Goat and sheep keepers with a few animals want to milk by hand without mains power, and sore hands make stripping slow.
We need a hand-pumped vacuum milker that serves one teat at a time and collects the milk in its own vessel.

1. Fit teats 16 to 20 mm thick and up to 70 mm long. Nothing hard may press on the teat or udder.
2. Draw 38 kPa of vacuum in the empty, closed set within 20 strokes. Milk must keep running between strokes.
3. Need no more than 50 N of finger pull at 38 kPa. The hand opens no more than 80 mm, left or right, and the pump resets itself.
4. Hold at least 350 mL of milk with the vessel upright, and show the level.
5. The standing vessel, hoses off, is at most 200 mm high and 95 mm across. The whole empty set weighs at most 300 g.
6. Reach a teat 350 mm from the vessel.
7. Survive the deepest vacuum the pump can draw, and a 200 N squeeze of the hand.
8. Let the user release the vacuum by hand in a moment.
9. Use food-safe materials wherever milk runs, and come apart there without tools for washing.
10. Take the hose that farm shops stock: 5 mm bore, 8 mm outside.
11. Carry on the wrist between animals when empty.
12. Volume: 30,000 sets a year.
13. The maker is a general plastics and rubber goods firm. It has extrusion, blow, injection and compression moulding, thermoforming, welding, turning and light presswork, and the usual suppliers of wire parts, fasteners, seals, hose and webbing.

**Design reasoning**

## What 38 kPa asks of a hand

The closed set holds about 490 mL of air: some 425 mL in the bottle, the rest in lid, hoses and cup. Two limits pull against each other. A bigger piston needs fewer strokes but more finger force.

I take a 28 mm stroke, of which 27 mm pumps, and about 3 mL of dead space (estimate). The pull is the vacuum load, 19 N of spring and about 8 N of drag.

| Bore | Swept | Strokes to 38 kPa | Finger pull |
|---|---|---|---|
| 22 mm | 10 mL | about 25, too many | 41 N |
| 25 mm | 13 mL | about 19 | 46 N |
| **27 mm** | **15.5 mL** | **about 17** | **49 N** |
| 32 mm | 22 mL | about 12 | 58 N, too hard |

I choose 27 mm. It keeps three strokes in hand for small leaks, and gives up the margin on finger pull. The deepest vacuum is then about 101 × 15.5 / (15.5 + 3) = 85 kPa, which is the load case for every closed piece.

## Where the pump sits and how the hand drives it

| Choice | Alternative | Why it loses |
|---|---|---|
| Piston pump | Squeeze bulb | A bulb's push fades as it regains its shape, while 38 kPa pulls 37 N on a 35 mm bulb. Its sweep shrinks just when it is needed. |
| Pump on its own hose | Pump on the lid | A bottle holding 350 mL on its 55 mm foot tips at under 1 N sideways at the lid: 4.5 N × 27.5 / 170. |
| Straight pull | 2:1 lever | Fingers would travel 56 mm. With 42 mm between palm and fingers when closed, the hand would open to 98 mm. |

The frame is a closed loop. The palm lies on its rear bar, one finger pulls above the rod and three below. The hand opens about 70 mm in the finger hollows.

The fingers' pull lies up to 15 mm off the rod's axis. The trigger's short end therefore runs along the loop, about 55 mm behind the rod's window at full stroke. Each guide carries 49 × 15 / 55 = 13 N, which makes about 5 N of the 8 N of drag.

## A piston that is its own exhaust valve

The pump needs an inlet valve and an exhaust. A second flap valve would do for the exhaust, but adds a piece and a seat. Instead the cup seal floats 1 mm between two rings. On the pull it lands on the front ring and seals. On the return it lands on the notched rear ring, and air passes through its middle. This costs 1 mm of stroke, or 0.6 mL.

The spring is 1.2 mm wire, 20 mm outside, with 8 active coils, at about 0.34 N/mm. It presses 0.34 × 28.5 = 9.7 N at rest and 19 N at full stroke, where it is still 9.5 mm from solid. Eight ribs in the neck stop the piston first.

## Holding and releasing the vacuum

A silicone flap in the hose adapter closes when the piston returns, so the bottle's vacuum keeps milk running. The adapter's halves part in a quarter turn. That backs them off 0.75 mm against 0.4 mm of rim squeeze, so air enters. A finger beside the mouthpiece also breaks the vacuum.

## A bottle that must not fold

The bottle is clear copolyester, 66 mm across at the top, with a 2 mm wall. It buckles at about 2.6 × 1,600 × (2/64)^2.5 / (150/64) = 0.31 MPa, against 0.085 MPa. A 1 mm wall would fold at about 0.05 MPa. The mouth is as wide as the inside, so a plain tapered core draws out and a brush reaches all of it.

The lid squeezes a 2 mm gasket by 0.3 mm, and vacuum adds to this. Two identical port fittings stand 26 mm apart: milk drops from one, air leaves by the other. Each O-ring is squeezed sideways from 1.5 to 1.2 mm, so it seals however tight the nut is.

## Pieces and processes

At 30,000 sets a year, moulds suit every shaped piece.

| Pieces | Material | Process and what it asks |
|---|---|---|
| Bottle | copolyester | injection; tapered core, split ring for the thread, sprue drilled off |
| Lid | PP | injection; shallow round thread that strips off the core |
| Grip frame | ABS | injection; even walls, parted in the loop's middle plane, side core for the neck |
| Trigger | acetal | injection; H section, pin for the screw hole |
| Piston rings | acetal | injection; flash kept off the seal's seats, rear ring tumbled |
| Barrel | PP | injection; polished core, no parting line in the bore |
| Valve cap and seat, port fittings | PP | injection; core pins, jaws for threads and barbs |
| Teat cup | PP | injection; two halves, long piloted core |
| Cup seal, nozzle | NBR | compression; flash away from the lip |
| Valve disc, gasket, mouthpiece | silicone | compression; undercuts that stretch off |
| Return spring | stainless wire | coiled, closed ends |

Bought: 5 × 8 silicone hose, 2.9 × 13 tapping screw, O-rings 8 × 1.5 and 4 × 1.5, M8 polypropylene nuts, and a wrist lanyard.

## Putting it together

1. Pass the trigger's rod through the neck from inside the loop. Add spring, rear ring, O-ring, greased cup seal and front ring, and drive the screw.
2. Snap the nozzle into the barrel and screw the barrel on the neck.
3. Press the disc into the valve cap, twist the seat on, and plug the adapter into the nozzle.
4. Fit the gasket to the lid, then the ports with their O-rings and nuts, and screw on the bottle.
5. Stretch the mouthpiece over the cup, push on the hoses, and hitch the lanyard.

## Check against the brief

| Need | Verdict |
|---|---|
| 1. Teats | Length met: 107 mm from face to cup floor. Soft contact to be tested: a 17.3 mm bore would squeeze a 20 mm teat by 2.7 mm, so the hard cup's bore is 22.8 mm at its mouth, behind a soft 21.5 mm throat. It narrows by 0.0356 mm per mm, which leaves 22.8 − 58.5 × 0.0356 = 20.7 mm at the tip of a 70 mm teat; how much room a teat needs to swell under vacuum is to be tested. If it touches the wall, the cup needs a wider bore or a soft liner. Thickness to be tested; the 15.5 mm lip stretches 3 to 29%. |
| 2. Vacuum | 20 strokes met by calculation, about 17. Holding between strokes to be tested. |
| 3. Hand | Pull not shown: at full stroke the draft widens the bore to 27.4 mm, so it takes 22.4 + 19.2 + 8 = about 50 N, of which 8 N is estimated drag. A softer spring must be worked out, and the pull tested. Opening met: 70 mm, 73 over the ridges. Either hand met: the grip is alike on both sides. Self-return met: 9.7 N of spring at rest against about 3 N of drag (estimate). |
| 4. Milk | Met: 425 mL to the brim, seen through the clear wall; at 350 mL the level is about 20 mm below the spouts. |
| 5. Size and mass | Met: 182 mm high over the barbs, 85 mm across the eyelet, about 235 g. |
| 6. Reach | Met: hoses over 420 and 490 mm. |
| 7. Strength | Bottle met by calculation. Teat cup met: it buckles at about 2.6 × 1,300 × (1.1/23.3)^2.5 / (96/23.3) = 0.40 MPa, against 0.085; the barrel is stiffer still. Lid, hoses, trigger and frame to be worked out and tested; the frame sees about 25 MPa (estimate) at 200 N, against a yield near 40. |
| 8. Release | Met: finger or quarter turn. |
| 9. Washing | Coming apart met: threads, plugs and hoses part by hand. Food safety not shown: milk touches PP, silicone and copolyester, but only the hose is specified as food-grade. The other pieces, colours included, must be ordered in food-contact grades. |
| 10. Hose | Met: barb crests 6.4 mm in a 5 mm bore. |
| 11. Wrist | Met: eyelet and lanyard, with a loop about 240 mm round. |
| 12. Volume | Met: moulded, coiled or bought pieces throughout. |

One weak spot I don't accept: there is no relief valve, so pumping on past 38 kPa can reach 85 kPa and harm the teat, and only the user's care prevents it. A safe limit on the vacuum is therefore missed. Before release the lid must get a relief valve that lets air in just above 38 kPa; its flow is to be tested against fast pumping, and it adds a piece to wash. Its seat, its spring and the spread of its opening vacuum have still to be worked out, so that it stays shut up to 38 kPa and opens soon above. The model doesn't have this valve yet.

Two more stay open:

- There is no overflow trap. The bottle must stay upright and be emptied in time, or milk reaches the greased NBR pump. The air port needs a float or a trap, which isn't drawn yet.
- The flap's seal at the first stroke depends on the disc's thickness being held. Its preload is only 0.1 mm, so the moulding tolerance must be settled against that.

Weak spots I accept:

- The lid's thread engages only 0.6 mm a side, the price of stripping it off a plain core.
- Goats with teats thicker than 20 mm are not served.

design.py (build123d, millimetres) builds the pieces and their assembly, and ends with product, the parts list, where each made piece names the folder of its shop programs. Its other words: bodies: what moves as one, the first standing still; joins: how the copies of a body hold; joints: a tree, each at 0 in the pose drawn; holds_by: the pair that keeps a setting, or hand, or load; lifted: off the floor for this move; flexible: thin and springy; stops: copies that meet at the end of a range; springs: their two ends; order: each copy with the way it comes from, and how far; show: about six seconds of the product at work; comes_out: pulls right out; in_place: wound, tied or threaded where it sits; limbs: a latch, tab or flap that bends as part of its piece; yearly: how many are made in a year; spec: the ratings, loads, sizes and flows of such a product; turn: leaves its place by turning; lead: screwed in along its way.

FILE: design.py
"""Hand-pumped milker for goats and sheep: trigger pump, check valve, bottle, teat cup and two tubes."""

from math import radians, sqrt, tan

from build123d import *


DRAFT = 1  # degrees
BORE_DRAFT = 0.55  # the pump's bore and the core pins

# Bottle; bottle and lid are measured from the floor
BOTTLE_H, BOTTLE_TOP_D, BOTTLE_BASE_D, BOTTLE_WALL = 157.4, 66, 61, 2
FOOT_D, FOOT_H, BASE_RISE = 55, 0.8, 3.5
GATE_MARK_D, GATE_MARK_DEPTH = 3, 0.9  # left by the drill that takes off the sprue
NECK_THREAD_D, NECK_PITCH, NECK_TURNS, NECK_THREAD_Z = 68.4, 4, 1.5, 147.5
NECK_FORM = (0.8, 33, 0.3)  # width of the crest, flank angle, radius of the crest's edges

# Lid
LID_D, LID_TOP, LID_BOTTOM, LID_WALL, DOME_R = 75, 165, 140.5, 2.5, 165
LID_PARTING = 158.4  # the widest line, level with the eyelet's middle
LID_RINGS = (56.5, 70)
LID_BORE, LID_THREAD_D = 68.7, 67.2
FLUTE_W, FLUTE_H, FLUTE_DEPTH, FLUTE_STEP, FLUTES_A_SIDE = 6, 16, 0.8, 22.5, 5
EYE_AT, EYE_D, EYE_HOLE, EYE_T, EYE_ROOT_W, EYE_ANGLE = 42, 11.5, 4.5, 3.2, 24, -49
PORT_AT, PORT_ANGLE, PORT_SEAT = 13, -58, 164.5
PORT_HOLE, PORT_BOSS_D, PORT_BOSS_H, GLAND_D, GLAND_DEPTH = 8.3, 13, 4.5, 10.4, 2.1
GASKET_OD, GASKET_ID, GASKET_T, GASKET_SQUEEZE, GASKET_RIB_D = 67.8, 59.2, 2, 0.3, 59.6  # 40 Shore A, so that a hand can close the lid
GASKET_Z = BOTTLE_H - GASKET_SQUEEZE

# Port fitting, with its O-ring and its M8 nut, measured from its seat on the lid
FLANGE_D, FLANGE_T, STEM_D, STEM_TOP = 12.5, 1.5, 7.4, 5.5
SHANK_D, SHANK_L, SPOUT_END, PORT_SEAL_CORD = 8, 3.6, -12.5, 1.5
M8_MAJOR, M8_ROOT, M8_NUT_BORE, M8_PITCH, M8_FORM = 7.85, 6.4, 6.75, 1.25, (0.25, 30, 0.1)  # ISO 965 6g in 6H
PORT_TURNS, PORT_THREAD_Z, NUT_AF, NUT_H = 5, -11, 13, 6.5

# Silicone hose 5 x 8, and the barbs that mate with it
TUBE_OD, TUBE_ID, TUBE_SWELL_D = 8, 5, 9.4
BARB_L, BARB_ROOT_D, BARB_CREST_D, BARB_TEETH, BARB_STEP, PASSAGE_D = 12, 5.4, 6.4, 2, 3.5, 3.4

# Grip frame; the pump is measured along its axis from the back of the neck. Corners are (x, y, radius).
GRIP_H, BAND_T, BAND_CROWN, PALM_WALL = 19.5, 2.8, 1.3, 2
WEB_T = 2.4
HEEL_Y, TOP_Y = 49.5, -26.5
BAND_PATH = [(7.5, 13), (-15.5, HEEL_Y, 17), (-99.5, HEEL_Y, 8), (-98, 18, 70), (-89.5, -5, 15), (-90.5, TOP_Y, 11), (1.5, TOP_Y, 13), (10, -13)]
PALM_PATH = [(-82, HEEL_Y), (-88.5, 42, 14), (-87.5, 15, 70), (-81.5, -5, 20), (-81.5, -20, 8), (-74, TOP_Y)]
# Both arms flare into the back of the neck
FLARES = [[BAND_PATH[0], (1, 6), (-0.5, 18, 30), (-12.5, 43), (-11.5, 43)], [BAND_PATH[-1], (1, -6), (-0.5, -24.7, 6), (-24, TOP_Y + 1), (-3, TOP_Y), (4, -22.5)]]
ROOT_R, ROOT_CORES = 3, [(3.2, 17.6, 3), (3.6, -18.8, 4.2)]  # x, y and diameter of the holes that core the flares from below
NECK_D, NECK_L = 36.2, 13
SHOULDER_CONE = 0.2  # draft of the shoulder that the barrel is screwed against
NECK_FLOOR, NECK_BORE, SPIGOT_D, SPIGOT_END = 2.5, 27.4, 30.8, 24
PUMP_THREAD_D, PUMP_PITCH, PUMP_TURNS, PUMP_THREAD_X = 32.2, 3, 1.5, 15
PUMP_FORM = (0.5, 54, 0.7)  # low and round, so that the barrel rides off its core
STOP_RIBS, STOP_RIB_T = 8, 1.8
SLIDE_PLAY = 0.25  # a side, of the rod in its window

# Trigger
ROD_W, TRIGGER_H, TRIGGER_WALL = 7.5, 14, 2
GUIDE_Y = TOP_Y + BAND_T / 2 + 0.6  # the short end runs along the loop and takes the fingers' off-centre pull
TRIGGER_BACK = [(-35, 46, 1.2), (-38.5, 26, 60), (-36, 7, 40), (-31.5, -5, 15), (-30, GUIDE_Y, 2.5)]
TRIGGER_TOP_FINGER = [(-23.5, GUIDE_Y, 2.5), (-23, -ROD_W / 2, 12)]
TRIGGER_LOW_FINGERS = [(-27, ROD_W / 2, 7), (-29, 13, 6), (-26, 17.5, 2.5), (-30.5, 24.5, 7), (-27.5, 32.5, 2.5), (-32, 37, 4), (-32, 46, 1.2)]
ROD_END, NOSE_D, NOSE_END = 38, 7, 42.8
SCREW_D, SCREW_L, SCREW_HEAD_D, SCREW_HEAD_H, PILOT_D, PILOT_DEPTH = 2.9, 13, 5.5, 2.4, 2.4, 11.5
ORING_ID, ORING_CORD = 4, 1.5  # centred by the rear ring and squeezed between nose and front ring, it seals the screw's hole

# Barrel and nozzle
BARREL_END, BARREL_TIP_D, BARREL_ROOT_D = 67.5, 31.5, 32.5
COLLAR_D, COLLAR_END, KNURL_L, KNURLS, KNURL_W, KNURL_DEPTH = 35.8, 26, 8, 48, 1.4, 0.45
BORE, BORE_END, COLLAR_BORE, COLLAR_THREAD_D = 26.7, 64.5, 32.4, 31.2
INLET_D, INLET_LAND, INLET_CHAMFER = 10, 1.7, 0.5
NOZZLE_D, NOZZLE_END = 13.5, 78
BEAD_D, BEAD_T, BEAD_NOSE_D, BEAD_START, WAIST_GRIP = 12, 1, 8.8, 63, 0.4  # the nose starts in the inlet

# Piston, seal and spring, at rest
STROKE = 28
PISTON_BACK, PISTON_FRONT = SPIGOT_END + STROKE, BORE_END - 2
RING_T, REAR_RING_D, FRONT_RING_D, RIM_D = 2, 26.3, 23, 17
RIM_FLOOR, GATE_FLAT = PISTON_BACK - 2, REAR_RING_D / 2 - 1
NOTCHES, NOTCH_W, AIRWAY_W, AIRWAY_DEPTH = 3, 4, 2.5, 1.2
HUB_D, PIN_D, WELL_D, PIN_END, RING_PLAY = 13, 9.6, 6.2, 44, 0.3
SEAL_D, SEAL_BORE, SEAL_T, SEAL_H, LIP_T, SEAL_FLOAT = 28, 12.5, 2, 5, 1.1, 1
SEAL_BACK = PISTON_FRONT - RING_T - SEAL_FLOAT - SEAL_T
SPRING_OD, SPRING_WIRE, SPRING_COILS, SPRING_FREE = 20, 1.2, 8, 78
SPRING_FITTED = PISTON_BACK - NECK_FLOOR

# Check valve in the hose adapter, measured from the nozzle's end
VALVE_D, VALVE_TAIL_D, VALVE_BODY_D, VALVE_SEAM, VALVE_L = 20.4, 14, 19, 5.5, 12
VALVE_RIBS, VALVE_RIB_T = 8, 1.4
PLUG_D, PLUG_L, PLUG_GRIP, PLUG_GRIP_L = 7, 13, 0.5, 8  # its tip lies free in the nozzle's bead and backs it
# A quarter turn parts the halves, to let air into the bottle or to wash the disc: two lugs in the seat ride on a two-start thread
VALVE_SPIGOT_D, VALVE_THREAD_D, SKIRT_BORE, LUG_D, LUG_Z = 13.9, 15.9, 16.2, 14.3, 6.9
VALVE_LEAD, VALVE_FORM, RIDGE_W, LUG_ANGLE = 3, (0.9, 20, 0.3), 11.6, 60
DISC_D, DISC_T, DISC_RIM_T, DISC_RIM_R, DISC_SQUEEZE, DISC_GRIP, VALVE_FLOOR = 12.2, 1, 2, 0.75, 0.4, 0.2, 10  # 50 Shore A
FLAP_D, SLOT_D, BRIDGE_W, CHAMBER_D, SEAT_D, FLAP_LIFT, FLAP_PRELOAD = 6.4, 9, 3, 9.2, 5.2, 25, 0.1
FLAP_REACH = FLAP_D / 2 + 0.1
CLAMP_Z = VALVE_FLOOR - DISC_RIM_T + DISC_SQUEEZE
DISC_Z = (CLAMP_Z + VALVE_FLOOR) / 2

# Teat cup and mouthpiece, measured from the mouthpiece's face
CUP_MOUTH_D, CUP_END_D, CUP_END = 25, 21.6, 109.5  # the bore is wider than a 20 mm teat down to 70 mm
CUP_WALL, CUP_FLOOR = 1.1, 2.2
CUP_START, CUP_BEAD_D, CUP_BEAD_L, MOUTH_GRIP = 11.5, 27.5, 2, 0.5
MOUTH_D, MOUTH_RIM, MOUTH_STEP_D, MOUTH_OPENING = 35, 3.5, 22.5, 20
MOUTH_LIP_D, MOUTH_LIP_Z, MOUTH_CHAMBER_D, THROAT_D = 15.5, 3.4, 23, 21.5  # lip and throat are narrower than the cup's bore
SLEEVE_D, SLEEVE_START, SLEEVE_END = 31.5, 9, 15.5

# Wrist lanyard
CORD_D, CORD_DROP = 1.6, 19
CLASP_W, CLASP_T, CLASP_L = 9, 5.5, 15
HITCH_AT, HITCH_R, HITCH_TURNS = (EYE_D + EYE_HOLE) / 4, (EYE_T + CORD_D) / 2 + 0.3, (20, -60)  # two turns round the eyelet's rim
STRAP_W, STRAP_T = 8, 0.8
# Down the loop: depth, width, gap between its two legs, twist, sway
STRAP_ROWS = [(0, 4, 1.2, 0, 0), (12, 7, 2, 10, 0), (40, STRAP_W, 3, 5, 0.5), (70, STRAP_W, 4, -10, 1), (95, STRAP_W, 5, -25, 0), (120, STRAP_W, 3.2, -55, -1)]

PUMP_TILT, CUP_TILT, CUP_YAW, LANYARD_YAW = 4.8, 3.5, 17, 35
PUMP = Location((-5.5, -95, NECK_D / 2 - 0.1), (0, -PUMP_TILT, 0))
AXIAL = PUMP * Rot(0, 90, 0)
VALVE = AXIAL * Pos(0, 0, NOZZLE_END)
DISC = VALVE * Pos(0, 0, DISC_Z)
CUP = Pos(-87.5, -191.5, MOUTH_D / 2 + 0.1) * Rot(0, 0, CUP_YAW) * Rot(0, 90 + CUP_TILT, 0)
PORTS = [Rot(0, 0, PORT_ANGLE) * Pos(x, 0, PORT_SEAT) for x in (PORT_AT, -PORT_AT)]
EYE = Rot(0, 0, EYE_ANGLE) * Pos(EYE_AT, 0, LID_PARTING)
CLASP = EYE * Pos(3.5, -3, -CORD_DROP) * Rot(0, 0, LANYARD_YAW - EYE_ANGLE)
STRAP = CLASP * Pos(0, 0, -CLASP_L)
VACUUM_ROUTE = [(11, -13, 202), (35, -24, 233), (58, -35, 242), (81, -46, 233), (119, -62, 186), (158, -77, 107), (166, -83, 70), (158, -89, 46), (138, -93, 34)]
MILK_ROUTE = [(3, 8, 212), (29, -4, 237), (54, -18, 245), (98, -52, 232), (125, -87, 194), (129, -123, 128), (111, -141, 63), (75, -146, 18)]


def path(corners, close=False):
    """Straight lines and arcs through corners (x, y) or (x, y, radius)."""
    radii = [c[2] if len(c) > 2 else 0 for c in corners]
    with BuildLine() as line:
        FilletPolyline([c[:2] for c in corners], radius=radii if close else radii[1:-1], close=close)
    return line.wire()


def section(*corners):
    """Half of a round piece's section, from corners (r, z) or (r, z, radius)."""
    return Plane.XZ * Face(path(corners, close=True))


def taper(length, angle=DRAFT):
    return length * tan(radians(angle))


def ridge(root_d, crest_d, form, lead, angle):
    """So many degrees of a right-hand ridge from root_d to crest_d, outside or inside, with a rounded crest."""
    crest, flank, radius = form
    half = crest / 2 + taper(abs(crest_d - root_d) / 2, flank)
    profile = section((root_d / 2, -half), (crest_d / 2, -crest / 2, radius), (crest_d / 2, crest / 2, radius), (root_d / 2, half))
    with BuildPart() as turn:
        sweep(profile, Edge.make_helix(lead, lead * angle / 360, root_d / 2), is_frenet=True)
    return turn.part


def thread(root_d, crest_d, form, pitch, turns, z):
    """A single-start thread from height z up, in half turns."""
    half_turn = ridge(root_d, crest_d, form, pitch, 180)
    return [Pos(0, 0, z + k * pitch / 2) * Rot(0, 0, 180 * k) * half_turn for k in range(round(2 * turns))]


def lugs(root_d, crest_d, angle, z):
    """Two short lengths of the valve's thread, with their middles on the y axis at height z."""
    lug = Pos(0, 0, z - VALVE_LEAD * angle / 720) * ridge(root_d, crest_d, VALVE_FORM, VALVE_LEAD, angle)
    return [Rot(0, 0, side - angle / 2) * lug for side in (90, -90)]


def flank_gap(male_d, female_d, form):
    """Along the axis, from an outside ridge to the inside ridge that bears on it."""
    return form[0] + taper((male_d - female_d) / 2, form[1]) + 0.02


def barb(z):
    """Corners of a barb for 5 mm hose, from its shoulder at z to its tip's bore."""
    teeth = [(d / 2, z + BARB_L - k * BARB_STEP) for k in range(BARB_TEETH, 0, -1) for d in (BARB_ROOT_D, BARB_CREST_D)]
    return [(STEM_D / 2, z), (BARB_CREST_D / 2, z, 0.4), *teeth, (TUBE_ID / 2, z + BARB_L), (PASSAGE_D / 2, z + BARB_L)]


def dome_z(r):
    return LID_TOP - DOME_R + sqrt(DOME_R**2 - r**2)


def make_bottle():
    top, base, foot, w = BOTTLE_TOP_D / 2, BOTTLE_BASE_D / 2, FOOT_D / 2, BOTTLE_WALL
    with BuildPart() as bottle:
        revolve(section((0, BASE_RISE + GATE_MARK_DEPTH), (GATE_MARK_D / 2, BASE_RISE), (foot / 2, BASE_RISE, 90), (foot - 1.5, FOOT_H), (foot - 1, 0), (foot, 0), (foot + 0.3, FOOT_H),
                        (base, FOOT_H, 2.5), (top, BOTTLE_H, 0.4), (top - w, BOTTLE_H, 0.4),
                        (base - w, FOOT_H + w, 1.5), (foot - 1.5, FOOT_H + w), (foot / 2, BASE_RISE + w, 60), (2 * w, BASE_RISE + w), (0, BASE_RISE + w + GATE_MARK_DEPTH)), Axis.Z)
        add(thread(BOTTLE_TOP_D - 0.8, NECK_THREAD_D, NECK_FORM, NECK_PITCH, NECK_TURNS, NECK_THREAD_Z))
    return bottle.part


def make_lid():
    r, bore, rib, ceiling = LID_D / 2, LID_BORE / 2, GASKET_RIB_D / 2, GASKET_Z + GASKET_T
    skirt = LID_PARTING - LID_BOTTOM
    with BuildPart() as lid:
        with BuildSketch(Plane.XZ) as blank:
            with Locations((0, LID_TOP - DOME_R)):
                Circle(DOME_R)
            Polygon((0, LID_BOTTOM), (r - taper(skirt), LID_BOTTOM), (r, LID_PARTING), (r - 0.3, LID_TOP + 1), (0, LID_TOP + 1), align=None, mode=Mode.INTERSECT)
            fillet(blank.vertices().sort_by(Axis.Y)[-2], 2)
            with Locations(*[(d / 2, dome_z(d / 2) + 0.15) for d in LID_RINGS]):
                Circle(0.45, mode=Mode.SUBTRACT)
        revolve(axis=Axis.Z)
        # Eyelet
        with BuildPart(mode=Mode.PRIVATE) as eyelet:
            with BuildSketch():
                add(Face(path([(r - 5, -EYE_ROOT_W / 2 - 2), (r + 1, -EYE_D / 2 - 1.5, 10), (EYE_AT + EYE_D / 2, -EYE_D / 2 + 1, 4.5),
                               (EYE_AT + EYE_D / 2, EYE_D / 2 - 1, 4.5), (r + 1, EYE_D / 2 + 1.5, 10), (r - 5, EYE_ROOT_W / 2 + 2)], close=True)))
                with Locations((EYE_AT, 0)):
                    Circle(EYE_HOLE / 2, mode=Mode.SUBTRACT)
            extrude(amount=EYE_T / 2, both=True)
            fillet(eyelet.edges().filter_by(Plane.XY).filter_by(lambda e: e.center().X > r - 4), 1.2)
        add(Rot(0, 0, EYE_ANGLE) * Pos(0, 0, LID_PARTING) * eyelet.part)
        # Room inside, with the gasket's groove and the bead that keeps the gasket in it
        bead = [(bore + 0.05, GASKET_Z - 1.7), (LID_THREAD_D / 2 - 0.15, GASKET_Z - 0.5, 0.4), (bore + 0.05, GASKET_Z + 0.4)]
        revolve(section((0, LID_BOTTOM), (bore + taper(skirt), LID_BOTTOM), *bead, (bore, ceiling), (rib, ceiling), (rib - 0.1, ceiling - 4), (rib - 1.4, ceiling - 4),
                        (rib - 1.6, dome_z(rib) - LID_WALL + 0.2, 0.6), (rib / 2, LID_TOP - LID_WALL, 130), (0, LID_TOP - LID_WALL)), Axis.Z, mode=Mode.SUBTRACT)
        # Grip flutes, in a group on each side of the eyelet
        with BuildPart(mode=Mode.PRIVATE) as flute:
            with BuildSketch(Plane.YZ.offset(r - FLUTE_DEPTH)):
                add(Face(path([(-FLUTE_W / 2 - 0.3, -FLUTE_H - 2), (FLUTE_W / 2 + 0.3, -FLUTE_H - 2), (FLUTE_W / 2, 0, 1), (-FLUTE_W / 2, 0, 1)], close=True)))
            extrude(amount=1.5, taper=-40)
        lean = Pos(r, 0, LID_BOTTOM + FLUTE_H - 0.5) * Rot(0, DRAFT, 0) * Pos(-r - 0.2, 0)
        add([Rot(0, 0, EYE_ANGLE + side + FLUTE_STEP * (k - FLUTES_A_SIDE // 2)) * lean * flute.part for side in (90, -90) for k in range(FLUTES_A_SIDE)], mode=Mode.SUBTRACT)
        # Ports: a flat seat and the O-ring's gland above, a boss for the nut below
        spot, gland = PORT_BOSS_D / 2, GLAND_D / 2
        boss = Solid.revolve(section((0, 0), (spot + taper(PORT_BOSS_H), 0), (spot, -PORT_BOSS_H), (0, -PORT_BOSS_H)), 360, Axis.Z)
        hole = Solid.revolve(section((0, 2), (spot, 2), (spot - 0.1, 0), (gland + 0.3, 0), (gland, -0.5), (gland, -GLAND_DEPTH), (PORT_HOLE / 2, -GLAND_DEPTH),
                                     (PORT_HOLE / 2, -PORT_BOSS_H), (0, -PORT_BOSS_H)), 360, Axis.Z)
        add([port * boss for port in PORTS])
        add([port * hole for port in PORTS], mode=Mode.SUBTRACT)
        start = NECK_THREAD_Z - flank_gap(NECK_THREAD_D, LID_THREAD_D, NECK_FORM)
        add(thread(LID_BORE + 0.8, LID_THREAD_D, NECK_FORM, NECK_PITCH, NECK_TURNS, start))
    return lid.part


def make_lid_gasket():
    """Crowned on both faces, so that it seals on a narrow band."""
    with BuildPart() as gasket:
        with BuildSketch(Plane.XZ):
            with Locations(((GASKET_OD + GASKET_ID) / 4, GASKET_T / 2)):
                Ellipse((GASKET_OD - GASKET_ID) / 4, GASKET_T / 2)
        revolve(axis=Axis.Z)
    return gasket.part


def make_port_fitting():
    root = M8_ROOT / 2
    with BuildPart() as fitting:
        revolve(section((PASSAGE_D / 2, SPOUT_END), (root - 0.5, SPOUT_END), (root, SPOUT_END + 0.8), (root, -SHANK_L - 0.5), (SHANK_D / 2, -SHANK_L),
                        (SHANK_D / 2, 0), (FLANGE_D / 2, 0), (FLANGE_D / 2, FLANGE_T, 0.6), (STEM_D / 2, FLANGE_T + 0.2, 0.6),
                        *barb(STEM_TOP), (PASSAGE_D / 2 - taper(BARB_L + STEM_TOP, BORE_DRAFT), FLANGE_T)), Axis.Z)
        add(thread(M8_ROOT - 0.1, M8_MAJOR, M8_FORM, M8_PITCH, PORT_TURNS, PORT_THREAD_Z))
    return fitting.part


def make_port_nut():
    top, bottom, bore, flat = -PORT_BOSS_H, -PORT_BOSS_H - NUT_H, SHANK_D / 2 + 0.05, NUT_AF / 2
    with BuildPart() as nut:
        with BuildSketch(Plane.XY.offset(bottom)):
            RegularPolygon(flat, 6, major_radius=False)
        extrude(amount=NUT_H)
        revolve(section((bore, bottom), (flat - 0.3, bottom), (flat + 1.5, bottom + 1), (flat + 1.5, top - 1), (flat - 0.3, top), (bore, top)), Axis.Z, mode=Mode.INTERSECT)
        add(thread(2 * bore + 0.1, M8_NUT_BORE, M8_FORM, M8_PITCH, PORT_TURNS - 1, PORT_THREAD_Z + flank_gap(M8_MAJOR, M8_NUT_BORE, M8_FORM)))
    return nut.part


def make_port_seal():
    with BuildPart() as ring:
        Torus((SHANK_D + PORT_SEAL_CORD) / 2, PORT_SEAL_CORD / 2)
    return ring.part

def make_grip_frame():
    h, band = GRIP_H / 2, path(BAND_PATH)
    neck, bore = NECK_D / 2, NECK_BORE / 2
    across = lambda line: Plane(line @ 0, x_dir=Vector(0, 0, 1).cross(line % 0), z_dir=line % 0)
    with BuildPart() as frame:
        # Loop: crowned outside, drafted inside
        with BuildSketch(across(band)) as strip:
            with BuildLine():
                ThreePointArc((-BAND_T / 2, -h), (-BAND_T / 2 - BAND_CROWN, 0), (-BAND_T / 2, h))
                Polyline((-BAND_T / 2, h), (BAND_T / 2, h), (BAND_T / 2 + taper(h), 0), (BAND_T / 2, -h), (-BAND_T / 2, -h))
            make_face()
            fillet(strip.vertices().filter_by(lambda v: abs(v.Y) > 1), 0.6)
        sweep(path=band)
        for corners in FLARES:
            with BuildPart(mode=Mode.PRIVATE) as flare:
                extrude(Face(path(corners, close=True)), h, dir=(0, 0, 1), taper=DRAFT)
                mirror(about=Plane.XY)
            add(flare.part)
        # Second wall of the palm bar, tied to the loop by a web
        palm, root, top = path(PALM_PATH), PALM_WALL / 2, h - 0.3
        with BuildSketch(across(palm)):
            tip = root - taper(top)
            Polygon((-root, 0), (-tip, -top), (tip, -top), (root, 0), (tip, top), (-tip, top), align=None)
        sweep(path=palm)
        with BuildSketch():
            add(Face(path(BAND_PATH, close=True)))
            add(Face(path([*PALM_PATH, (-120, TOP_Y - 20), (-120, HEEL_Y + 20)], close=True)), mode=Mode.INTERSECT)
        extrude(amount=WEB_T / 2, both=True)
        # Neck, with the threaded spigot and the spring's pocket
        axial = Rot(0, 90, 0)
        revolve(axial * section((0, -0.4), (neck, 0, 1), (neck, NECK_L), (SPIGOT_D / 2, NECK_L + SHOULDER_CONE), (SPIGOT_D / 2, SPIGOT_END), (0, SPIGOT_END)), Axis.X)
        fillet(frame.edges().filter_by(lambda e: NECK_FLOOR < e.center().X < NECK_L - 1 and abs(abs(e.center().Y) - neck) < 0.1 and e.length > h), ROOT_R)
        for x, y, d in ROOT_CORES:
            with BuildSketch(Plane.XY.offset(h - BAND_T)):
                with Locations((x, y)):
                    Circle(d / 2 - taper(GRIP_H))
            extrude(amount=-GRIP_H - 2, taper=-DRAFT, mode=Mode.SUBTRACT)
        depth = SPIGOT_END - NECK_FLOOR
        revolve(axial * section((0, NECK_FLOOR), (bore, NECK_FLOOR, 0.8), (bore + taper(depth, BORE_DRAFT), SPIGOT_END), (0, SPIGOT_END)), Axis.X, mode=Mode.SUBTRACT)
        add([axial * turn for turn in thread(SPIGOT_D - 0.2, PUMP_THREAD_D, PUMP_FORM, PUMP_PITCH, PUMP_TURNS, PUMP_THREAD_X + flank_gap(PUMP_THREAD_D, COLLAR_THREAD_D, PUMP_FORM))])
        # Ribs that centre the spring and stop the piston
        with BuildSketch(Plane.YZ.offset(NECK_FLOOR)):
            with PolarLocations(SPRING_OD / 2 + 0.4, STOP_RIBS, 180 / STOP_RIBS):
                Rectangle(bore + 0.8 - SPRING_OD / 2 - 0.4, STOP_RIB_T, align=(Align.MIN, Align.CENTER))
        extrude(amount=depth, taper=BORE_DRAFT)
        # Window that guides the rod
        with BuildSketch(Plane.YZ.offset(NECK_FLOOR)):
            Rectangle(ROD_W + 2 * SLIDE_PLAY, TRIGGER_H + 2 * SLIDE_PLAY)
        extrude(amount=-NECK_FLOOR - 1, mode=Mode.SUBTRACT)
    return frame.part


def make_trigger():
    h = TRIGGER_H / 2
    outline = Face(path([*TRIGGER_BACK, *TRIGGER_TOP_FINGER, (ROD_END, -ROD_W / 2), (ROD_END, ROD_W / 2), *TRIGGER_LOW_FINGERS], close=True))
    with BuildPart() as trigger:
        extrude(outline, h, dir=(0, 0, 1), taper=DRAFT)
        with BuildSketch(Plane.XY.offset(h)):
            add(outline)
            offset(amount=-TRIGGER_WALL)
        extrude(amount=-(h - WEB_T / 2), taper=DRAFT, mode=Mode.SUBTRACT)
        mirror(about=Plane.XY)
        # Nose for the piston, with the pilot hole of a 2.9 tapping screw
        with BuildSketch(Plane.YZ.offset(NOSE_END)):
            Circle(NOSE_D / 2)
        extrude(amount=-PILOT_DEPTH - 1.5)
        with BuildSketch(Plane.YZ.offset(NOSE_END)):
            Circle(PILOT_D / 2)
        extrude(amount=-PILOT_DEPTH, taper=BORE_DRAFT, mode=Mode.SUBTRACT)
    return trigger.part


def make_barrel():
    collar, step, land = COLLAR_D / 2, SPIGOT_END + 0.4, BARREL_END - INLET_LAND
    mouth = BORE / 2 + taper(BORE_END - step, BORE_DRAFT)
    with BuildPart() as barrel:
        revolve(section((COLLAR_BORE / 2 + taper(step - NECK_L), NECK_L + SHOULDER_CONE * 0.6), (collar, NECK_L + SHOULDER_CONE * 0.1), (collar - taper(COLLAR_END - NECK_L), COLLAR_END, 0.5),
                        (BARREL_ROOT_D / 2, COLLAR_END, 0.4), (BARREL_TIP_D / 2, BARREL_END, 3), (INLET_D / 2 + INLET_CHAMFER, BARREL_END), (INLET_D / 2, BARREL_END - INLET_CHAMFER), (INLET_D / 2, land),
                        (BEAD_D / 2 + 0.4, land), (BEAD_D / 2 + 0.6, BORE_END), (BORE / 2, BORE_END, 0.6), (mouth, step + 1), (mouth + 0.5, step), (COLLAR_BORE / 2, step)), Axis.Z)
        with BuildPart(mode=Mode.PRIVATE) as groove:
            with BuildSketch(Plane.XY.offset(COLLAR_END - KNURL_L)):
                with Locations((collar - KNURL_DEPTH, 0)):
                    Rectangle(1, KNURL_W, align=(Align.MIN, Align.CENTER))
            extrude(amount=KNURL_L + 0.5, taper=-DRAFT)
        with PolarLocations(0, KNURLS):
            add(groove.part, mode=Mode.SUBTRACT)
        add(thread(COLLAR_BORE + 0.45, COLLAR_THREAD_D, PUMP_FORM, PUMP_PITCH, PUMP_TURNS, PUMP_THREAD_X))
    return barrel.part


def make_rear_ring():
    hub, rim, floor = HUB_D / 2, RIM_D / 2, RIM_FLOOR
    nose, pin = (NOSE_D + RING_PLAY) / 2, (PIN_D + RING_PLAY) / 2
    with BuildPart() as ring:
        revolve(section((nose, ROD_END), (hub - 0.2, ROD_END), (hub, floor - RING_T, 0.5), (rim - 0.1, floor - RING_T, 0.8), (rim, PISTON_BACK), (REAR_RING_D / 2, PISTON_BACK),
                        (REAR_RING_D / 2, PISTON_BACK + RING_T, 0.5), (rim, PISTON_BACK + RING_T), (rim - 0.1, SEAL_BACK), (rim - 1.6, SEAL_BACK), (rim - 1.8, floor, 0.5),
                        (pin + 0.1, floor), (pin, PIN_END), (nose, PIN_END)), Axis.Z)
        # Air notches through rim and flange
        with BuildSketch(Plane.XY.offset(PISTON_BACK)):
            with PolarLocations(hub, NOTCHES, 180):
                Rectangle(REAR_RING_D / 2, NOTCH_W, align=(Align.MIN, Align.CENTER))
        extrude(amount=SEAL_BACK - PISTON_BACK + 1, taper=-DRAFT, mode=Mode.SUBTRACT)
        # Flat that keeps the gate's stub off the bore
        split(bisect_by=Plane.YZ.offset(GATE_FLAT), keep=Keep.BOTTOM)
    return ring.part


def make_front_ring():
    seat, hole, rim = PISTON_FRONT - RING_T, SCREW_D / 2 + 0.15, FRONT_RING_D / 2
    with BuildPart() as ring:
        revolve(section((hole, PIN_END), (PIN_D / 2, PIN_END), (PIN_D / 2 + taper(seat - PIN_END, BORE_DRAFT), seat, 0.5), (rim, seat), (rim, PISTON_FRONT), (rim - 0.1, BORE_END, 0.4),
                        (rim - 1.7, BORE_END), (rim - 1.8, PISTON_FRONT, 0.5), (WELL_D / 2 + taper(seat - PIN_END, BORE_DRAFT), PISTON_FRONT, 0.8),
                        (WELL_D / 2, PIN_END + RING_T), (hole, PIN_END + RING_T)), Axis.Z)
        # The rim stops the piston short of the nozzle's bead; its airways stay open against the barrel's end
        with BuildSketch(Plane.XY.offset(BORE_END - AIRWAY_DEPTH)):
            with PolarLocations(rim, NOTCHES, 180):
                Rectangle(rim / 2, AIRWAY_W)
        extrude(amount=RING_T, taper=-10, mode=Mode.SUBTRACT)
    return ring.part


def make_cup_seal():
    lip, heel, back = SEAL_D / 2, SEAL_D / 2 - 1.5, SEAL_T - SEAL_H
    with BuildPart() as seal:
        revolve(section((SEAL_BORE / 2, 0), (heel - LIP_T, 0, 0.5), (lip - LIP_T - 0.2, back), (lip - 0.35, back), (lip, back + 0.3), (lip - 0.45, back + 0.8), (heel, SEAL_T, 0.8), (SEAL_BORE / 2, SEAL_T)), Axis.Z)
    return seal.part


def make_return_spring():
    """The coil's room at its fitted length."""
    with BuildPart() as spring:
        with BuildSketch():
            Circle(SPRING_OD / 2)
            Circle(SPRING_OD / 2 - SPRING_WIRE, mode=Mode.SUBTRACT)
        extrude(amount=SPRING_FITTED)
    return spring.part


def make_piston_screw():
    with BuildPart() as screw:
        revolve(section((0, -SCREW_L), (0.3, -SCREW_L), (SCREW_D / 2, 2.3 - SCREW_L), (SCREW_D / 2, 0), (SCREW_HEAD_D / 2, 0), (SCREW_HEAD_D / 2, SCREW_HEAD_H, 1), (0, SCREW_HEAD_H)), Axis.Z)
        with Locations((0, 0, SCREW_HEAD_H)):
            Box(3, 0.7, 2.6, mode=Mode.SUBTRACT)
            Box(0.7, 3, 2.6, mode=Mode.SUBTRACT)
    return screw.part


def make_screw_seal():
    with BuildPart() as ring:
        Torus((ORING_ID + ORING_CORD) / 2, ORING_CORD / 2)
    return ring.part


def make_nozzle():
    land, waist, socket, grip = BARREL_END - INLET_LAND, (INLET_D + WAIST_GRIP) / 2, (PLUG_D - PLUG_GRIP) / 2, NOZZLE_END - PLUG_GRIP_L
    with BuildPart() as nozzle:
        revolve(section((PLUG_D / 2, BEAD_START), (BEAD_NOSE_D / 2, BEAD_START), (BEAD_D / 2, land - BEAD_T), (BEAD_D / 2, land), (waist, land), (waist, BARREL_END),
                        (NOZZLE_D / 2, BARREL_END), (NOZZLE_D / 2, NOZZLE_END, 0.8), (socket, NOZZLE_END, 0.5), (socket, grip), (PLUG_D / 2, grip - 0.5)), Axis.Z)
    return nozzle.part


def make_valve_cap():
    r, body, tail, spigot, recess = VALVE_D / 2, VALVE_BODY_D / 2, VALVE_TAIL_D / 2, VALVE_SPIGOT_D / 2, (DISC_D - DISC_GRIP) / 2
    tip = PLUG_D / 2 - taper(PLUG_L, BORE_DRAFT)
    plug = [(PASSAGE_D / 2, -PLUG_L), (tip - 0.6, -PLUG_L), (tip, 1.5 - PLUG_L, 2), (PLUG_D / 2, 0)]
    with BuildPart() as cap:
        revolve(section(*plug, (tail, 0, 0.6), (tail + 0.3, VALVE_SEAM - 2.5, 1), (body - 0.1, VALVE_SEAM - 1.3, 0.8), (body, VALVE_SEAM),
                        (spigot, VALVE_SEAM), (spigot, VALVE_FLOOR), (recess, VALVE_FLOOR), (recess, CLAMP_Z), (CHAMBER_D / 2, CLAMP_Z), (CHAMBER_D / 2 - 0.2, 2.5, 1.5), (PASSAGE_D / 2 + 0.15, 1.5, 0.5)), Axis.Z)
        with BuildPart(mode=Mode.PRIVATE) as rib:
            with BuildSketch(Plane.XZ):
                add(Face(path([(tail - 0.6, 0.6), (tail + 0.4, 0.6), (r - 0.1, VALVE_SEAM - 2, 1.5), (r, VALVE_SEAM), (tail - 0.6, VALVE_SEAM)], close=True)))
            extrude(amount=VALVE_RIB_T / 2, both=True)
        with PolarLocations(0, VALVE_RIBS):
            add(rib.part)
        # Two-start thread, cut off square where the lugs pass it
        with BuildPart(mode=Mode.PRIVATE) as starts:
            add(lugs(VALVE_SPIGOT_D - 0.2, VALVE_THREAD_D, 2 * LUG_ANGLE + 10, LUG_Z + flank_gap(VALVE_THREAD_D, LUG_D, VALVE_FORM)))
            Box(RIDGE_W, VALVE_D, 2 * VALVE_L, mode=Mode.INTERSECT)
        add(starts.part)
    return cap.part


def lug_windows():
    """Openings in the valve seat's floor, through which the backs of its lugs are moulded and rinsed"""
    inner, outer, angle = LUG_D / 2 - 0.15, SKIRT_BORE / 2 + 0.1, LUG_ANGLE + 4
    window = Solid.revolve(section((inner, LUG_Z), (outer, LUG_Z), (outer + 0.1, VALVE_L + 1), (inner - 0.1, VALVE_L + 1)), angle, Axis.Z)
    return [Rot(0, 0, side - angle / 2) * window for side in (90, -90)]


def make_valve_seat():
    r, bore, mouth, land = VALVE_BODY_D / 2, SKIRT_BORE / 2, VALVE_SEAM + 0.2, DISC_Z + DISC_T / 2 - FLAP_PRELOAD
    with BuildPart() as seat:
        revolve(section((PASSAGE_D / 2 + taper(VALVE_L + BARB_L - land, BORE_DRAFT), land), (SEAT_D / 2, land), (SEAT_D / 2 + 0.3, VALVE_FLOOR), (bore, VALVE_FLOOR, 0.4),
                        (bore + 0.05, mouth), (r, mouth), (r - 0.1, VALVE_L, 0.8), *barb(VALVE_L)), Axis.Z)
        add(lug_windows(), mode=Mode.SUBTRACT)
        add(lugs(SKIRT_BORE + 0.4, LUG_D, LUG_ANGLE, LUG_Z))
    return seat.part


def make_valve_disc():
    """Alike on both faces, so that it can't be put back the wrong way round."""
    with BuildPart() as disc:
        with BuildSketch():
            Circle(FLAP_D / 2)
            Rectangle(SLOT_D / 2 + 0.5, BRIDGE_W, align=(Align.MAX, Align.CENTER))
        extrude(amount=DISC_T / 2, both=True)
        # Bead that seals between cap and seat; rounded, so that it spreads in its own room and leaves the flap on its seat
        with BuildSketch(Plane.XZ):
            with Locations(((DISC_D + SLOT_D) / 4, 0)):
                RectangleRounded((DISC_D - SLOT_D) / 2, DISC_RIM_T, DISC_RIM_R)
        revolve(axis=Axis.Z)
    return disc.part


def make_teat_cup():
    mouth, end, bead = CUP_MOUTH_D / 2, CUP_END_D / 2, CUP_START + CUP_BEAD_L
    with BuildPart() as cup:
        revolve(section((mouth - CUP_WALL, CUP_START, 0.4), (CUP_BEAD_D / 2, CUP_START, 0.8), (CUP_BEAD_D / 2, bead), (mouth, bead), (end, CUP_END - 0.3, 2.5),
                        *barb(CUP_END), (PASSAGE_D / 2 + 0.1, CUP_END - CUP_FLOOR), (end - CUP_WALL, CUP_END - CUP_FLOOR - 0.4, 1.2)), Axis.Z)
    return cup.part


def make_mouthpiece():
    rim, sleeve, bead = MOUTH_D / 2, SLEEVE_D / 2, CUP_START + CUP_BEAD_L
    grip, groove, throat = CUP_MOUTH_D / 2 - MOUTH_GRIP, CUP_BEAD_D / 2 - MOUTH_GRIP, THROAT_D / 2
    lip, chamber = MOUTH_LIP_D / 2, MOUTH_CHAMBER_D / 2
    outside = [(MOUTH_STEP_D / 2, 0), (rim, 0, 2), (rim, MOUTH_RIM, 2), (sleeve + 0.3, SLEEVE_START - 1, 2), (sleeve, SLEEVE_END, 1.2), (grip, SLEEVE_END, 0.5)]
    # Groove for the cup's bead, a throat that covers the cup's edge, and a chamber that lets the lip flex round the teat
    inside = [(grip, bead), (groove, bead), (groove, CUP_START), (throat, CUP_START, 0.3), (throat, CUP_START - 1.3, 0.6), (chamber - 0.3, CUP_START - 2, 1), (chamber, MOUTH_LIP_Z, 1),
              (lip, MOUTH_LIP_Z, 0.3), (lip, MOUTH_LIP_Z - 0.8, 0.5), (MOUTH_OPENING / 2, 0.6, 0.5), (MOUTH_STEP_D / 2 - 0.2, 0.6)]
    with BuildPart() as mouthpiece:
        revolve(section(*outside, *inside), Axis.Z)
    return mouthpiece.part


def hose(start, route, end):
    """A length of hose from one barb's shoulder to another's, swollen where it lies on them."""
    a, b, straight = Plane(start), Plane(end), BARB_L + 3
    with BuildPart() as tube:
        with BuildLine() as line:
            Line(a.origin, a.origin + a.z_dir * straight)
            Spline(a.origin + a.z_dir * straight, *route, b.origin + b.z_dir * straight, tangents=(a.z_dir, -b.z_dir), tangent_scalars=(1, 1))
            Line(b.origin + b.z_dir * straight, b.origin)
        with BuildSketch(a):
            Circle(TUBE_OD / 2)
            Circle(TUBE_ID / 2, mode=Mode.SUBTRACT)
        sweep(path=line.wire())
        swell = Solid.revolve(section((TUBE_OD / 2 - 0.5, 0), (TUBE_SWELL_D / 2 - 0.3, 0), (TUBE_SWELL_D / 2, 2, 5), (TUBE_SWELL_D / 2, BARB_L - 3, 15), (TUBE_OD / 2 - 0.1, straight - 0.5), (TUBE_OD / 2 - 0.5, straight - 0.5)), 360, Axis.Z)
        add([start * swell, end * swell])
    return tube.part


def make_vacuum_tube():
    return hose(PORTS[0] * Pos(0, 0, STEM_TOP), VACUUM_ROUTE, VALVE * Pos(0, 0, VALVE_L))


def make_milk_tube():
    return hose(PORTS[1] * Pos(0, 0, STEM_TOP), MILK_ROUTE, CUP * Pos(0, 0, CUP_END))


def make_lanyard_cord():
    with BuildPart() as cord:
        add([Rot(0, 0, turn) * Pos(HITCH_AT, 0) * Rot(90, 0, 0) * Solid.make_torus(HITCH_R, CORD_D / 2) for turn in HITCH_TURNS])
        for turn, side in zip(HITCH_TURNS, (1, -1)):
            top = (Rot(0, 0, turn) * Pos(HITCH_AT, 0, -HITCH_R)).position
            end = (EYE.inverse() * CLASP * Pos(side * CORD_D * 0.55, 0)).position
            knot = end + Vector(0, 0, CORD_DROP - 7)
            with BuildLine() as line:
                Spline(top, knot, end, tangents=(knot - top, (0, 0, -1)))
            with BuildSketch(Plane(top, z_dir=line.wire() % 0)):
                Circle(CORD_D / 2 - 0.1)
            sweep(path=line.wire())
    return cord.part


def make_lanyard_clasp():
    with BuildPart() as clasp:
        with BuildSketch(Plane.XZ):
            add(Face(path([(-CLASP_W / 2, -CLASP_L, 1), (CLASP_W / 2, -CLASP_L, 1), (CLASP_W / 2, -3, 3), (CLASP_W / 2 - 2, 0, 1),
                           (-CLASP_W / 2 + 2, 0, 1), (-CLASP_W / 2, -3, 3)], close=True)))
        extrude(amount=CLASP_T / 2, both=True)
        fillet(clasp.edges().filter_by(Plane.XZ), 0.8)
    return clasp.part


def make_lanyard_strap():
    places = [Pos(0, -sway, -depth) * Rot(0, 0, twist) for depth, _, _, twist, sway in STRAP_ROWS]
    with BuildPart() as strap:
        for side in (1, -1):
            loft([place * Pos(0, side * gap / 2) * Face.make_rect(width, STRAP_T) for place, (_, width, gap, _, _) in zip(places, STRAP_ROWS)])
        add(places[-1] * Solid.revolve(Pos(0, STRAP_ROWS[-1][2] / 2) * Face.make_rect(STRAP_W, STRAP_T), 180, -Axis.X))
    return strap.part

if __name__ == "__main__":
    fitting, port_seal, nut = make_port_fitting(), make_port_seal(), make_port_nut()
    assembly = Compound(children=[
        Location() * make_bottle(),  # Bottle-1
        Location() * make_lid(),  # Lid-1
        Pos(0, 0, GASKET_Z) * make_lid_gasket(),  # Lid gasket-1
        *[port * fitting for port in PORTS],  # Port fitting
        *[port * Pos(0, 0, -GLAND_DEPTH / 2 - 0.2) * port_seal for port in PORTS],  # Port seal
        *[port * nut for port in PORTS],  # Port nut
        PUMP * make_grip_frame(),  # Grip frame-1
        PUMP * make_trigger(),  # Trigger-1
        AXIAL * Pos(0, 0, NECK_FLOOR) * make_return_spring(),  # Return spring-1
        AXIAL * make_rear_ring(),  # Rear piston ring-1
        AXIAL * Pos(0, 0, SEAL_BACK) * make_cup_seal(),  # Cup seal-1
        AXIAL * Pos(0, 0, (NOSE_END + PIN_END) / 2) * make_screw_seal(),  # Screw seal-1
        AXIAL * make_front_ring(),  # Front piston ring-1
        AXIAL * Pos(0, 0, PIN_END + RING_T) * make_piston_screw(),  # Piston screw-1
        AXIAL * make_barrel(),  # Barrel-1
        AXIAL * make_nozzle(),  # Nozzle-1
        VALVE * make_valve_cap(),  # Valve cap-1
        DISC * make_valve_disc(),  # Valve disc-1
        VALVE * make_valve_seat(),  # Valve seat-1
        CUP * make_teat_cup(),  # Teat cup-1
        CUP * make_mouthpiece(),  # Mouthpiece-1
        Location() * make_vacuum_tube(),  # Vacuum tube-1
        Location() * make_milk_tube(),  # Milk tube-1
        EYE * make_lanyard_cord(),  # Lanyard cord-1
        CLASP * make_lanyard_clasp(),  # Lanyard clasp-1
        STRAP * make_lanyard_strap(),  # Lanyard strap-1
    ])


def made(name, material, finish, **more):
    return {name: {"folder": name.lower().replace(" ", "_"), "material": material, "finish": finish, **more}}


def on_axis(x):
    return (PUMP * Pos(x, 0, 0)).position


FORWARD = Plane(PUMP).x_dir
UP, DOWN = [0, 0, 1], [0, 0, -1]
CREAM, MILKY = "#f2e6be plastic", "#ecebea plastic"
HOSE = {"bought": "food-grade silicone hose 5 x 8", "material": "silicone", "finish": "#f5eeec rubber", "flexible": True, "tube": TUBE_OD}
LANYARD = "wrist lanyard, 8 mm webbing with cord loop"  # one unit of polyester cord and webbing, whose ends lie inside the clasp

product = {
    "name": "Hand-pumped goat and sheep milker",
    "yearly": 30000,
    "pieces": {
        **made("Bottle", "copolyester", "clear #6ec6ea"),
        **made("Lid", "PP", "#92c8f6 plastic"),
        **made("Lid gasket", "silicone", "white rubber"),
        **made("Port fitting", "PP", MILKY),
        "Port seal": {"bought": "ORING 8x1.5", "material": "silicone", "finish": "white rubber"},
        "Port nut": {"bought": "polypropylene hexagon nut M8, 13 across flats", "material": "PP", "finish": MILKY},
        **made("Grip frame", "ABS", CREAM),
        **made("Trigger", "acetal (POM)", CREAM),
        **made("Return spring", "stainless steel 304", "stainless steel"),  # hard-drawn spring wire
        **made("Rear piston ring", "acetal (POM)", CREAM),
        **made("Cup seal", "rubber NBR", "black rubber"),  # runs in silicone grease
        **made("Front piston ring", "acetal (POM)", CREAM),
        "Piston screw": {"bought": "TAPPING 2.9x13", "material": "stainless steel 304", "finish": "stainless steel"},
        "Screw seal": {"bought": "ORING 4x1.5", "material": "rubber NBR", "finish": "black rubber"},
        **made("Barrel", "PP", "#e6dcc6 plastic"),
        **made("Nozzle", "rubber NBR", "#5e5654 rubber"),
        **made("Valve cap", "PP", MILKY),
        **made("Valve disc", "silicone", "white rubber"),
        **made("Valve seat", "PP", MILKY),
        **made("Teat cup", "PP", MILKY),
        **made("Mouthpiece", "silicone", "#ebe8e7 rubber"),
        "Vacuum tube": HOSE,
        "Milk tube": HOSE,
        "Lanyard cord": {"bought": LANYARD, "material": "fabric", "finish": "black fabric", "flexible": True},
        "Lanyard clasp": {"bought": LANYARD, "material": "PP", "finish": "black plastic"},
        "Lanyard strap": {"bought": LANYARD, "material": "fabric", "finish": "#6a9fd8 fabric", "flexible": True},
    },
    "bodies": {
        "frame": ["Lid-1", "Valve seat-1"],
        "cap": ["Valve cap-1", "Valve disc-1"],
        "pump": ["Barrel-1", "Nozzle-1"],
        "grip": ["Grip frame-1"],
        "piston": ["Trigger-1", "Rear piston ring-1", "Front piston ring-1", "Piston screw-1", "Screw seal-1"],
        "seal": ["Cup seal-1"],
        "bottle": ["Bottle-1"],
        **{f"nut {k}": [f"Port nut-{k}"] for k in (1, 2)},
    },
    "joins": [
        ["Lid gasket-1", "Lid-1", "snap"],
        ["Nozzle-1", "Barrel-1", "snap"],
        ["Valve disc-1", "Valve cap-1", "press"],  # its rim sticks in the recess, so that it leaves the seat with the cap
        ["Mouthpiece-1", "Teat cup-1", "snap"],
        # The hoses are stretched over barbs, without clips, and pull off for washing
        ["Vacuum tube-1", "Port fitting-1", "press"], ["Vacuum tube-1", "Valve seat-1", "press"],
        ["Milk tube-1", "Port fitting-2", "press"], ["Milk tube-1", "Teat cup-1", "press"],
        ["Lanyard cord-1", "Lid-1", "tie"],
    ],
    "joints": [
        {"name": "open valve", "type": "screw", "on": "frame", "moves": "cap", "at": on_axis(NOZZLE_END + LUG_Z), "axis": -FORWARD, "pitch": VALVE_LEAD, "range": [0, 90],
         "comes_out": True, "lifted": True, "holds_by": ["Valve disc-1", "Valve seat-1"]},
        {"name": "unplug", "type": "turn-slide", "on": "cap", "moves": "pump", "at": on_axis(NOZZLE_END), "axis": -FORWARD, "range": {"slide": [0, PLUG_L], "turn": [-45, 45]},
         "comes_out": True, "lifted": True, "holds_by": ["Valve cap-1", "Nozzle-1"]},
        {"name": "open pump", "type": "screw", "on": "pump", "moves": "grip", "at": on_axis(NECK_L), "axis": -FORWARD, "pitch": PUMP_PITCH, "range": [0, 1080],
         "comes_out": True, "lifted": True, "holds_by": ["Grip frame-1", "Barrel-1"]},
        {"name": "trigger", "type": "slide", "on": "grip", "moves": "piston", "at": on_axis(NECK_FLOOR), "axis": -FORWARD, "range": [0, STROKE]},
        {"name": "seal", "type": "slide", "on": "piston", "moves": "seal", "at": on_axis(SEAL_BACK), "axis": FORWARD, "range": [0, SEAL_FLOAT], "holds_by": ["Cup seal-1", "Barrel-1"]},
        {"name": "unscrew", "type": "screw", "on": "frame", "moves": "bottle", "at": [0, 0, NECK_THREAD_Z], "axis": DOWN, "pitch": NECK_PITCH, "range": [0, 720],
         "comes_out": True, "lifted": True, "holds_by": ["Bottle-1", "Lid gasket-1"]},
        *[{"name": f"nut {k}", "type": "screw", "on": "frame", "moves": f"nut {k}", "at": (port * Pos(0, 0, -PORT_BOSS_H)).position, "axis": DOWN, "pitch": M8_PITCH,
           "range": [0, 360 * PORT_TURNS], "comes_out": True, "holds_by": [f"Port nut-{k}", "Lid-1"]} for k, port in enumerate(PORTS, 1)],
    ],
    "stops": [
        {"joint": "trigger", "at": 0, "between": ["Front piston ring-1", "Barrel-1"]},
        {"joint": "trigger", "at": STROKE, "between": ["Rear piston ring-1", "Grip frame-1"]},
        {"joint": "seal", "at": 0, "between": ["Cup seal-1", "Rear piston ring-1"]},
        {"joint": "seal", "at": SEAL_FLOAT, "between": ["Cup seal-1", "Front piston ring-1"]},
    ],
    "limbs": [{"name": "flap", "of": "Valve disc-1", "box": [[-FLAP_REACH, -FLAP_REACH, -0.6], [FLAP_REACH, FLAP_REACH, 0.6]],
               "at": (DISC * Pos(-FLAP_REACH, 0, 0)).position, "axis": [0, 1, 0], "range": [0, FLAP_LIFT]}],
    "springs": [{"copy": "Return spring-1", "from": ["grip", on_axis(NECK_FLOOR)], "to": ["piston", on_axis(PISTON_BACK)]}],
    "order": [
        *[{"group": f"port {k}", "steps": [{"put": [f"Port fitting-{k}"]}, {"put": [f"Port seal-{k}"], "from": DOWN, "travel": 15}]} for k in (1, 2)],
        {"group": "jar", "steps": [
            {"put": ["Lid-1"]},
            {"put": ["Lid gasket-1"], "from": DOWN, "travel": 25},
            *[step for k, port in enumerate(PORTS, 1) for step in (
                {"put": [f"@port {k}"], "from": UP, "travel": 20},
                {"put": [f"Port nut-{k}"], "path": [[0, 0, -(PORT_TURNS + 1) * M8_PITCH], [0, 0, -20]], "lead": M8_PITCH, "at": port.position})],
            {"put": ["Bottle-1"], "path": [[0, 0, -2 * NECK_PITCH], [0, 0, -12]], "lead": NECK_PITCH, "at": [0, 0, 0]}]},
        {"group": "barrel", "steps": [{"put": ["Barrel-1"]}, {"put": ["Nozzle-1"], "from": FORWARD, "travel": 10}]},
        {"group": "valve", "steps": [
            {"put": ["Valve cap-1"]},
            {"put": ["Valve disc-1"], "from": FORWARD, "travel": 10},
            {"put": ["Valve seat-1"], "path": [FORWARD * VALVE_LEAD / 4, FORWARD * 10], "lead": VALVE_LEAD, "at": on_axis(0)}]},
        {"group": "pump", "steps": [
            {"put": ["Grip frame-1"]},
            {"put": ["Trigger-1"], "path": [-FORWARD * (NOSE_END + 1), Plane(PUMP).z_dir * 30]},
            {"put": ["Return spring-1"], "from": FORWARD, "travel": 50},
            {"put": ["Rear piston ring-1"], "from": FORWARD, "travel": 25},
            {"put": ["Screw seal-1"], "from": FORWARD, "travel": 20},
            {"put": ["Cup seal-1"], "from": FORWARD, "travel": 15},
            {"put": ["Front piston ring-1"], "from": FORWARD, "travel": 25},
            {"put": ["Piston screw-1"], "from": FORWARD, "travel": 35},
            {"put": ["@barrel"], "path": [FORWARD * 3 * PUMP_PITCH, FORWARD * 50], "lead": PUMP_PITCH, "at": on_axis(0)},
            {"put": ["@valve"], "from": FORWARD, "travel": 20}]},
        {"group": "cup", "steps": [{"put": ["Teat cup-1"]}, {"put": ["Mouthpiece-1"], "from": -Plane(CUP).z_dir, "travel": 15}]},
        {"put": ["@jar"]},
        {"put": ["Vacuum tube-1", "Milk tube-1"], "from": UP, "travel": 20},
        {"put": ["@pump"], "from": -FORWARD, "travel": 15},
        {"put": ["@cup"], "from": -Plane(CUP).z_dir, "travel": 15},
        {"put": ["Lanyard cord-1", "Lanyard clasp-1", "Lanyard strap-1"], "in_place": "tied"},  # only the cord is hitched, and the rest hangs on it
    ],
    "show": [
        *[step for _ in range(3) for step in (
            {"move": {"trigger": SEAL_FLOAT, "seal": SEAL_FLOAT}, "seconds": 0.1},
            {"move": {"trigger": STROKE, "flap": FLAP_LIFT}, "seconds": 0.9},
            {"move": {"trigger": STROKE - SEAL_FLOAT, "seal": 0, "flap": 0}, "seconds": 0.2},
            {"move": {"trigger": 0}, "seconds": 0.6})],
    ],
    "spec": {
        "grams": 235,
        # A hand's full grip, and the deepest vacuum that the pump can reach
        "loads": [{"joint": "trigger", "newtons": 200}, {"in": "Bottle-1", "bar": -0.85}],
        "flows": [
            {"of": "milk", "bar": -0.38, "in": (CUP * Pos(0, 0, CUP_START + 5)).position, "out": (PORTS[1] * Pos(0, 0, SPOUT_END + 1)).position, "bore": 3},
            {"of": "air", "bar": -0.38, "in": (PORTS[0] * Pos(0, 0, SPOUT_END + 1)).position, "out": on_axis(BARREL_END), "open": {"flap": FLAP_LIFT}, "shut": {"flap": 0}, "bore": 2},
            {"of": "air", "bar": 0.1, "in": on_axis(BARREL_END), "out": (PUMP * Pos(NECK_FLOOR / 2, 0, TRIGGER_H / 2 - 2)).position,
             "open": {"trigger": STROKE / 2, "seal": 0}, "shut": {"trigger": STROKE / 2, "seal": SEAL_FLOAT}, "bore": 0.8},
        ],
    },
}
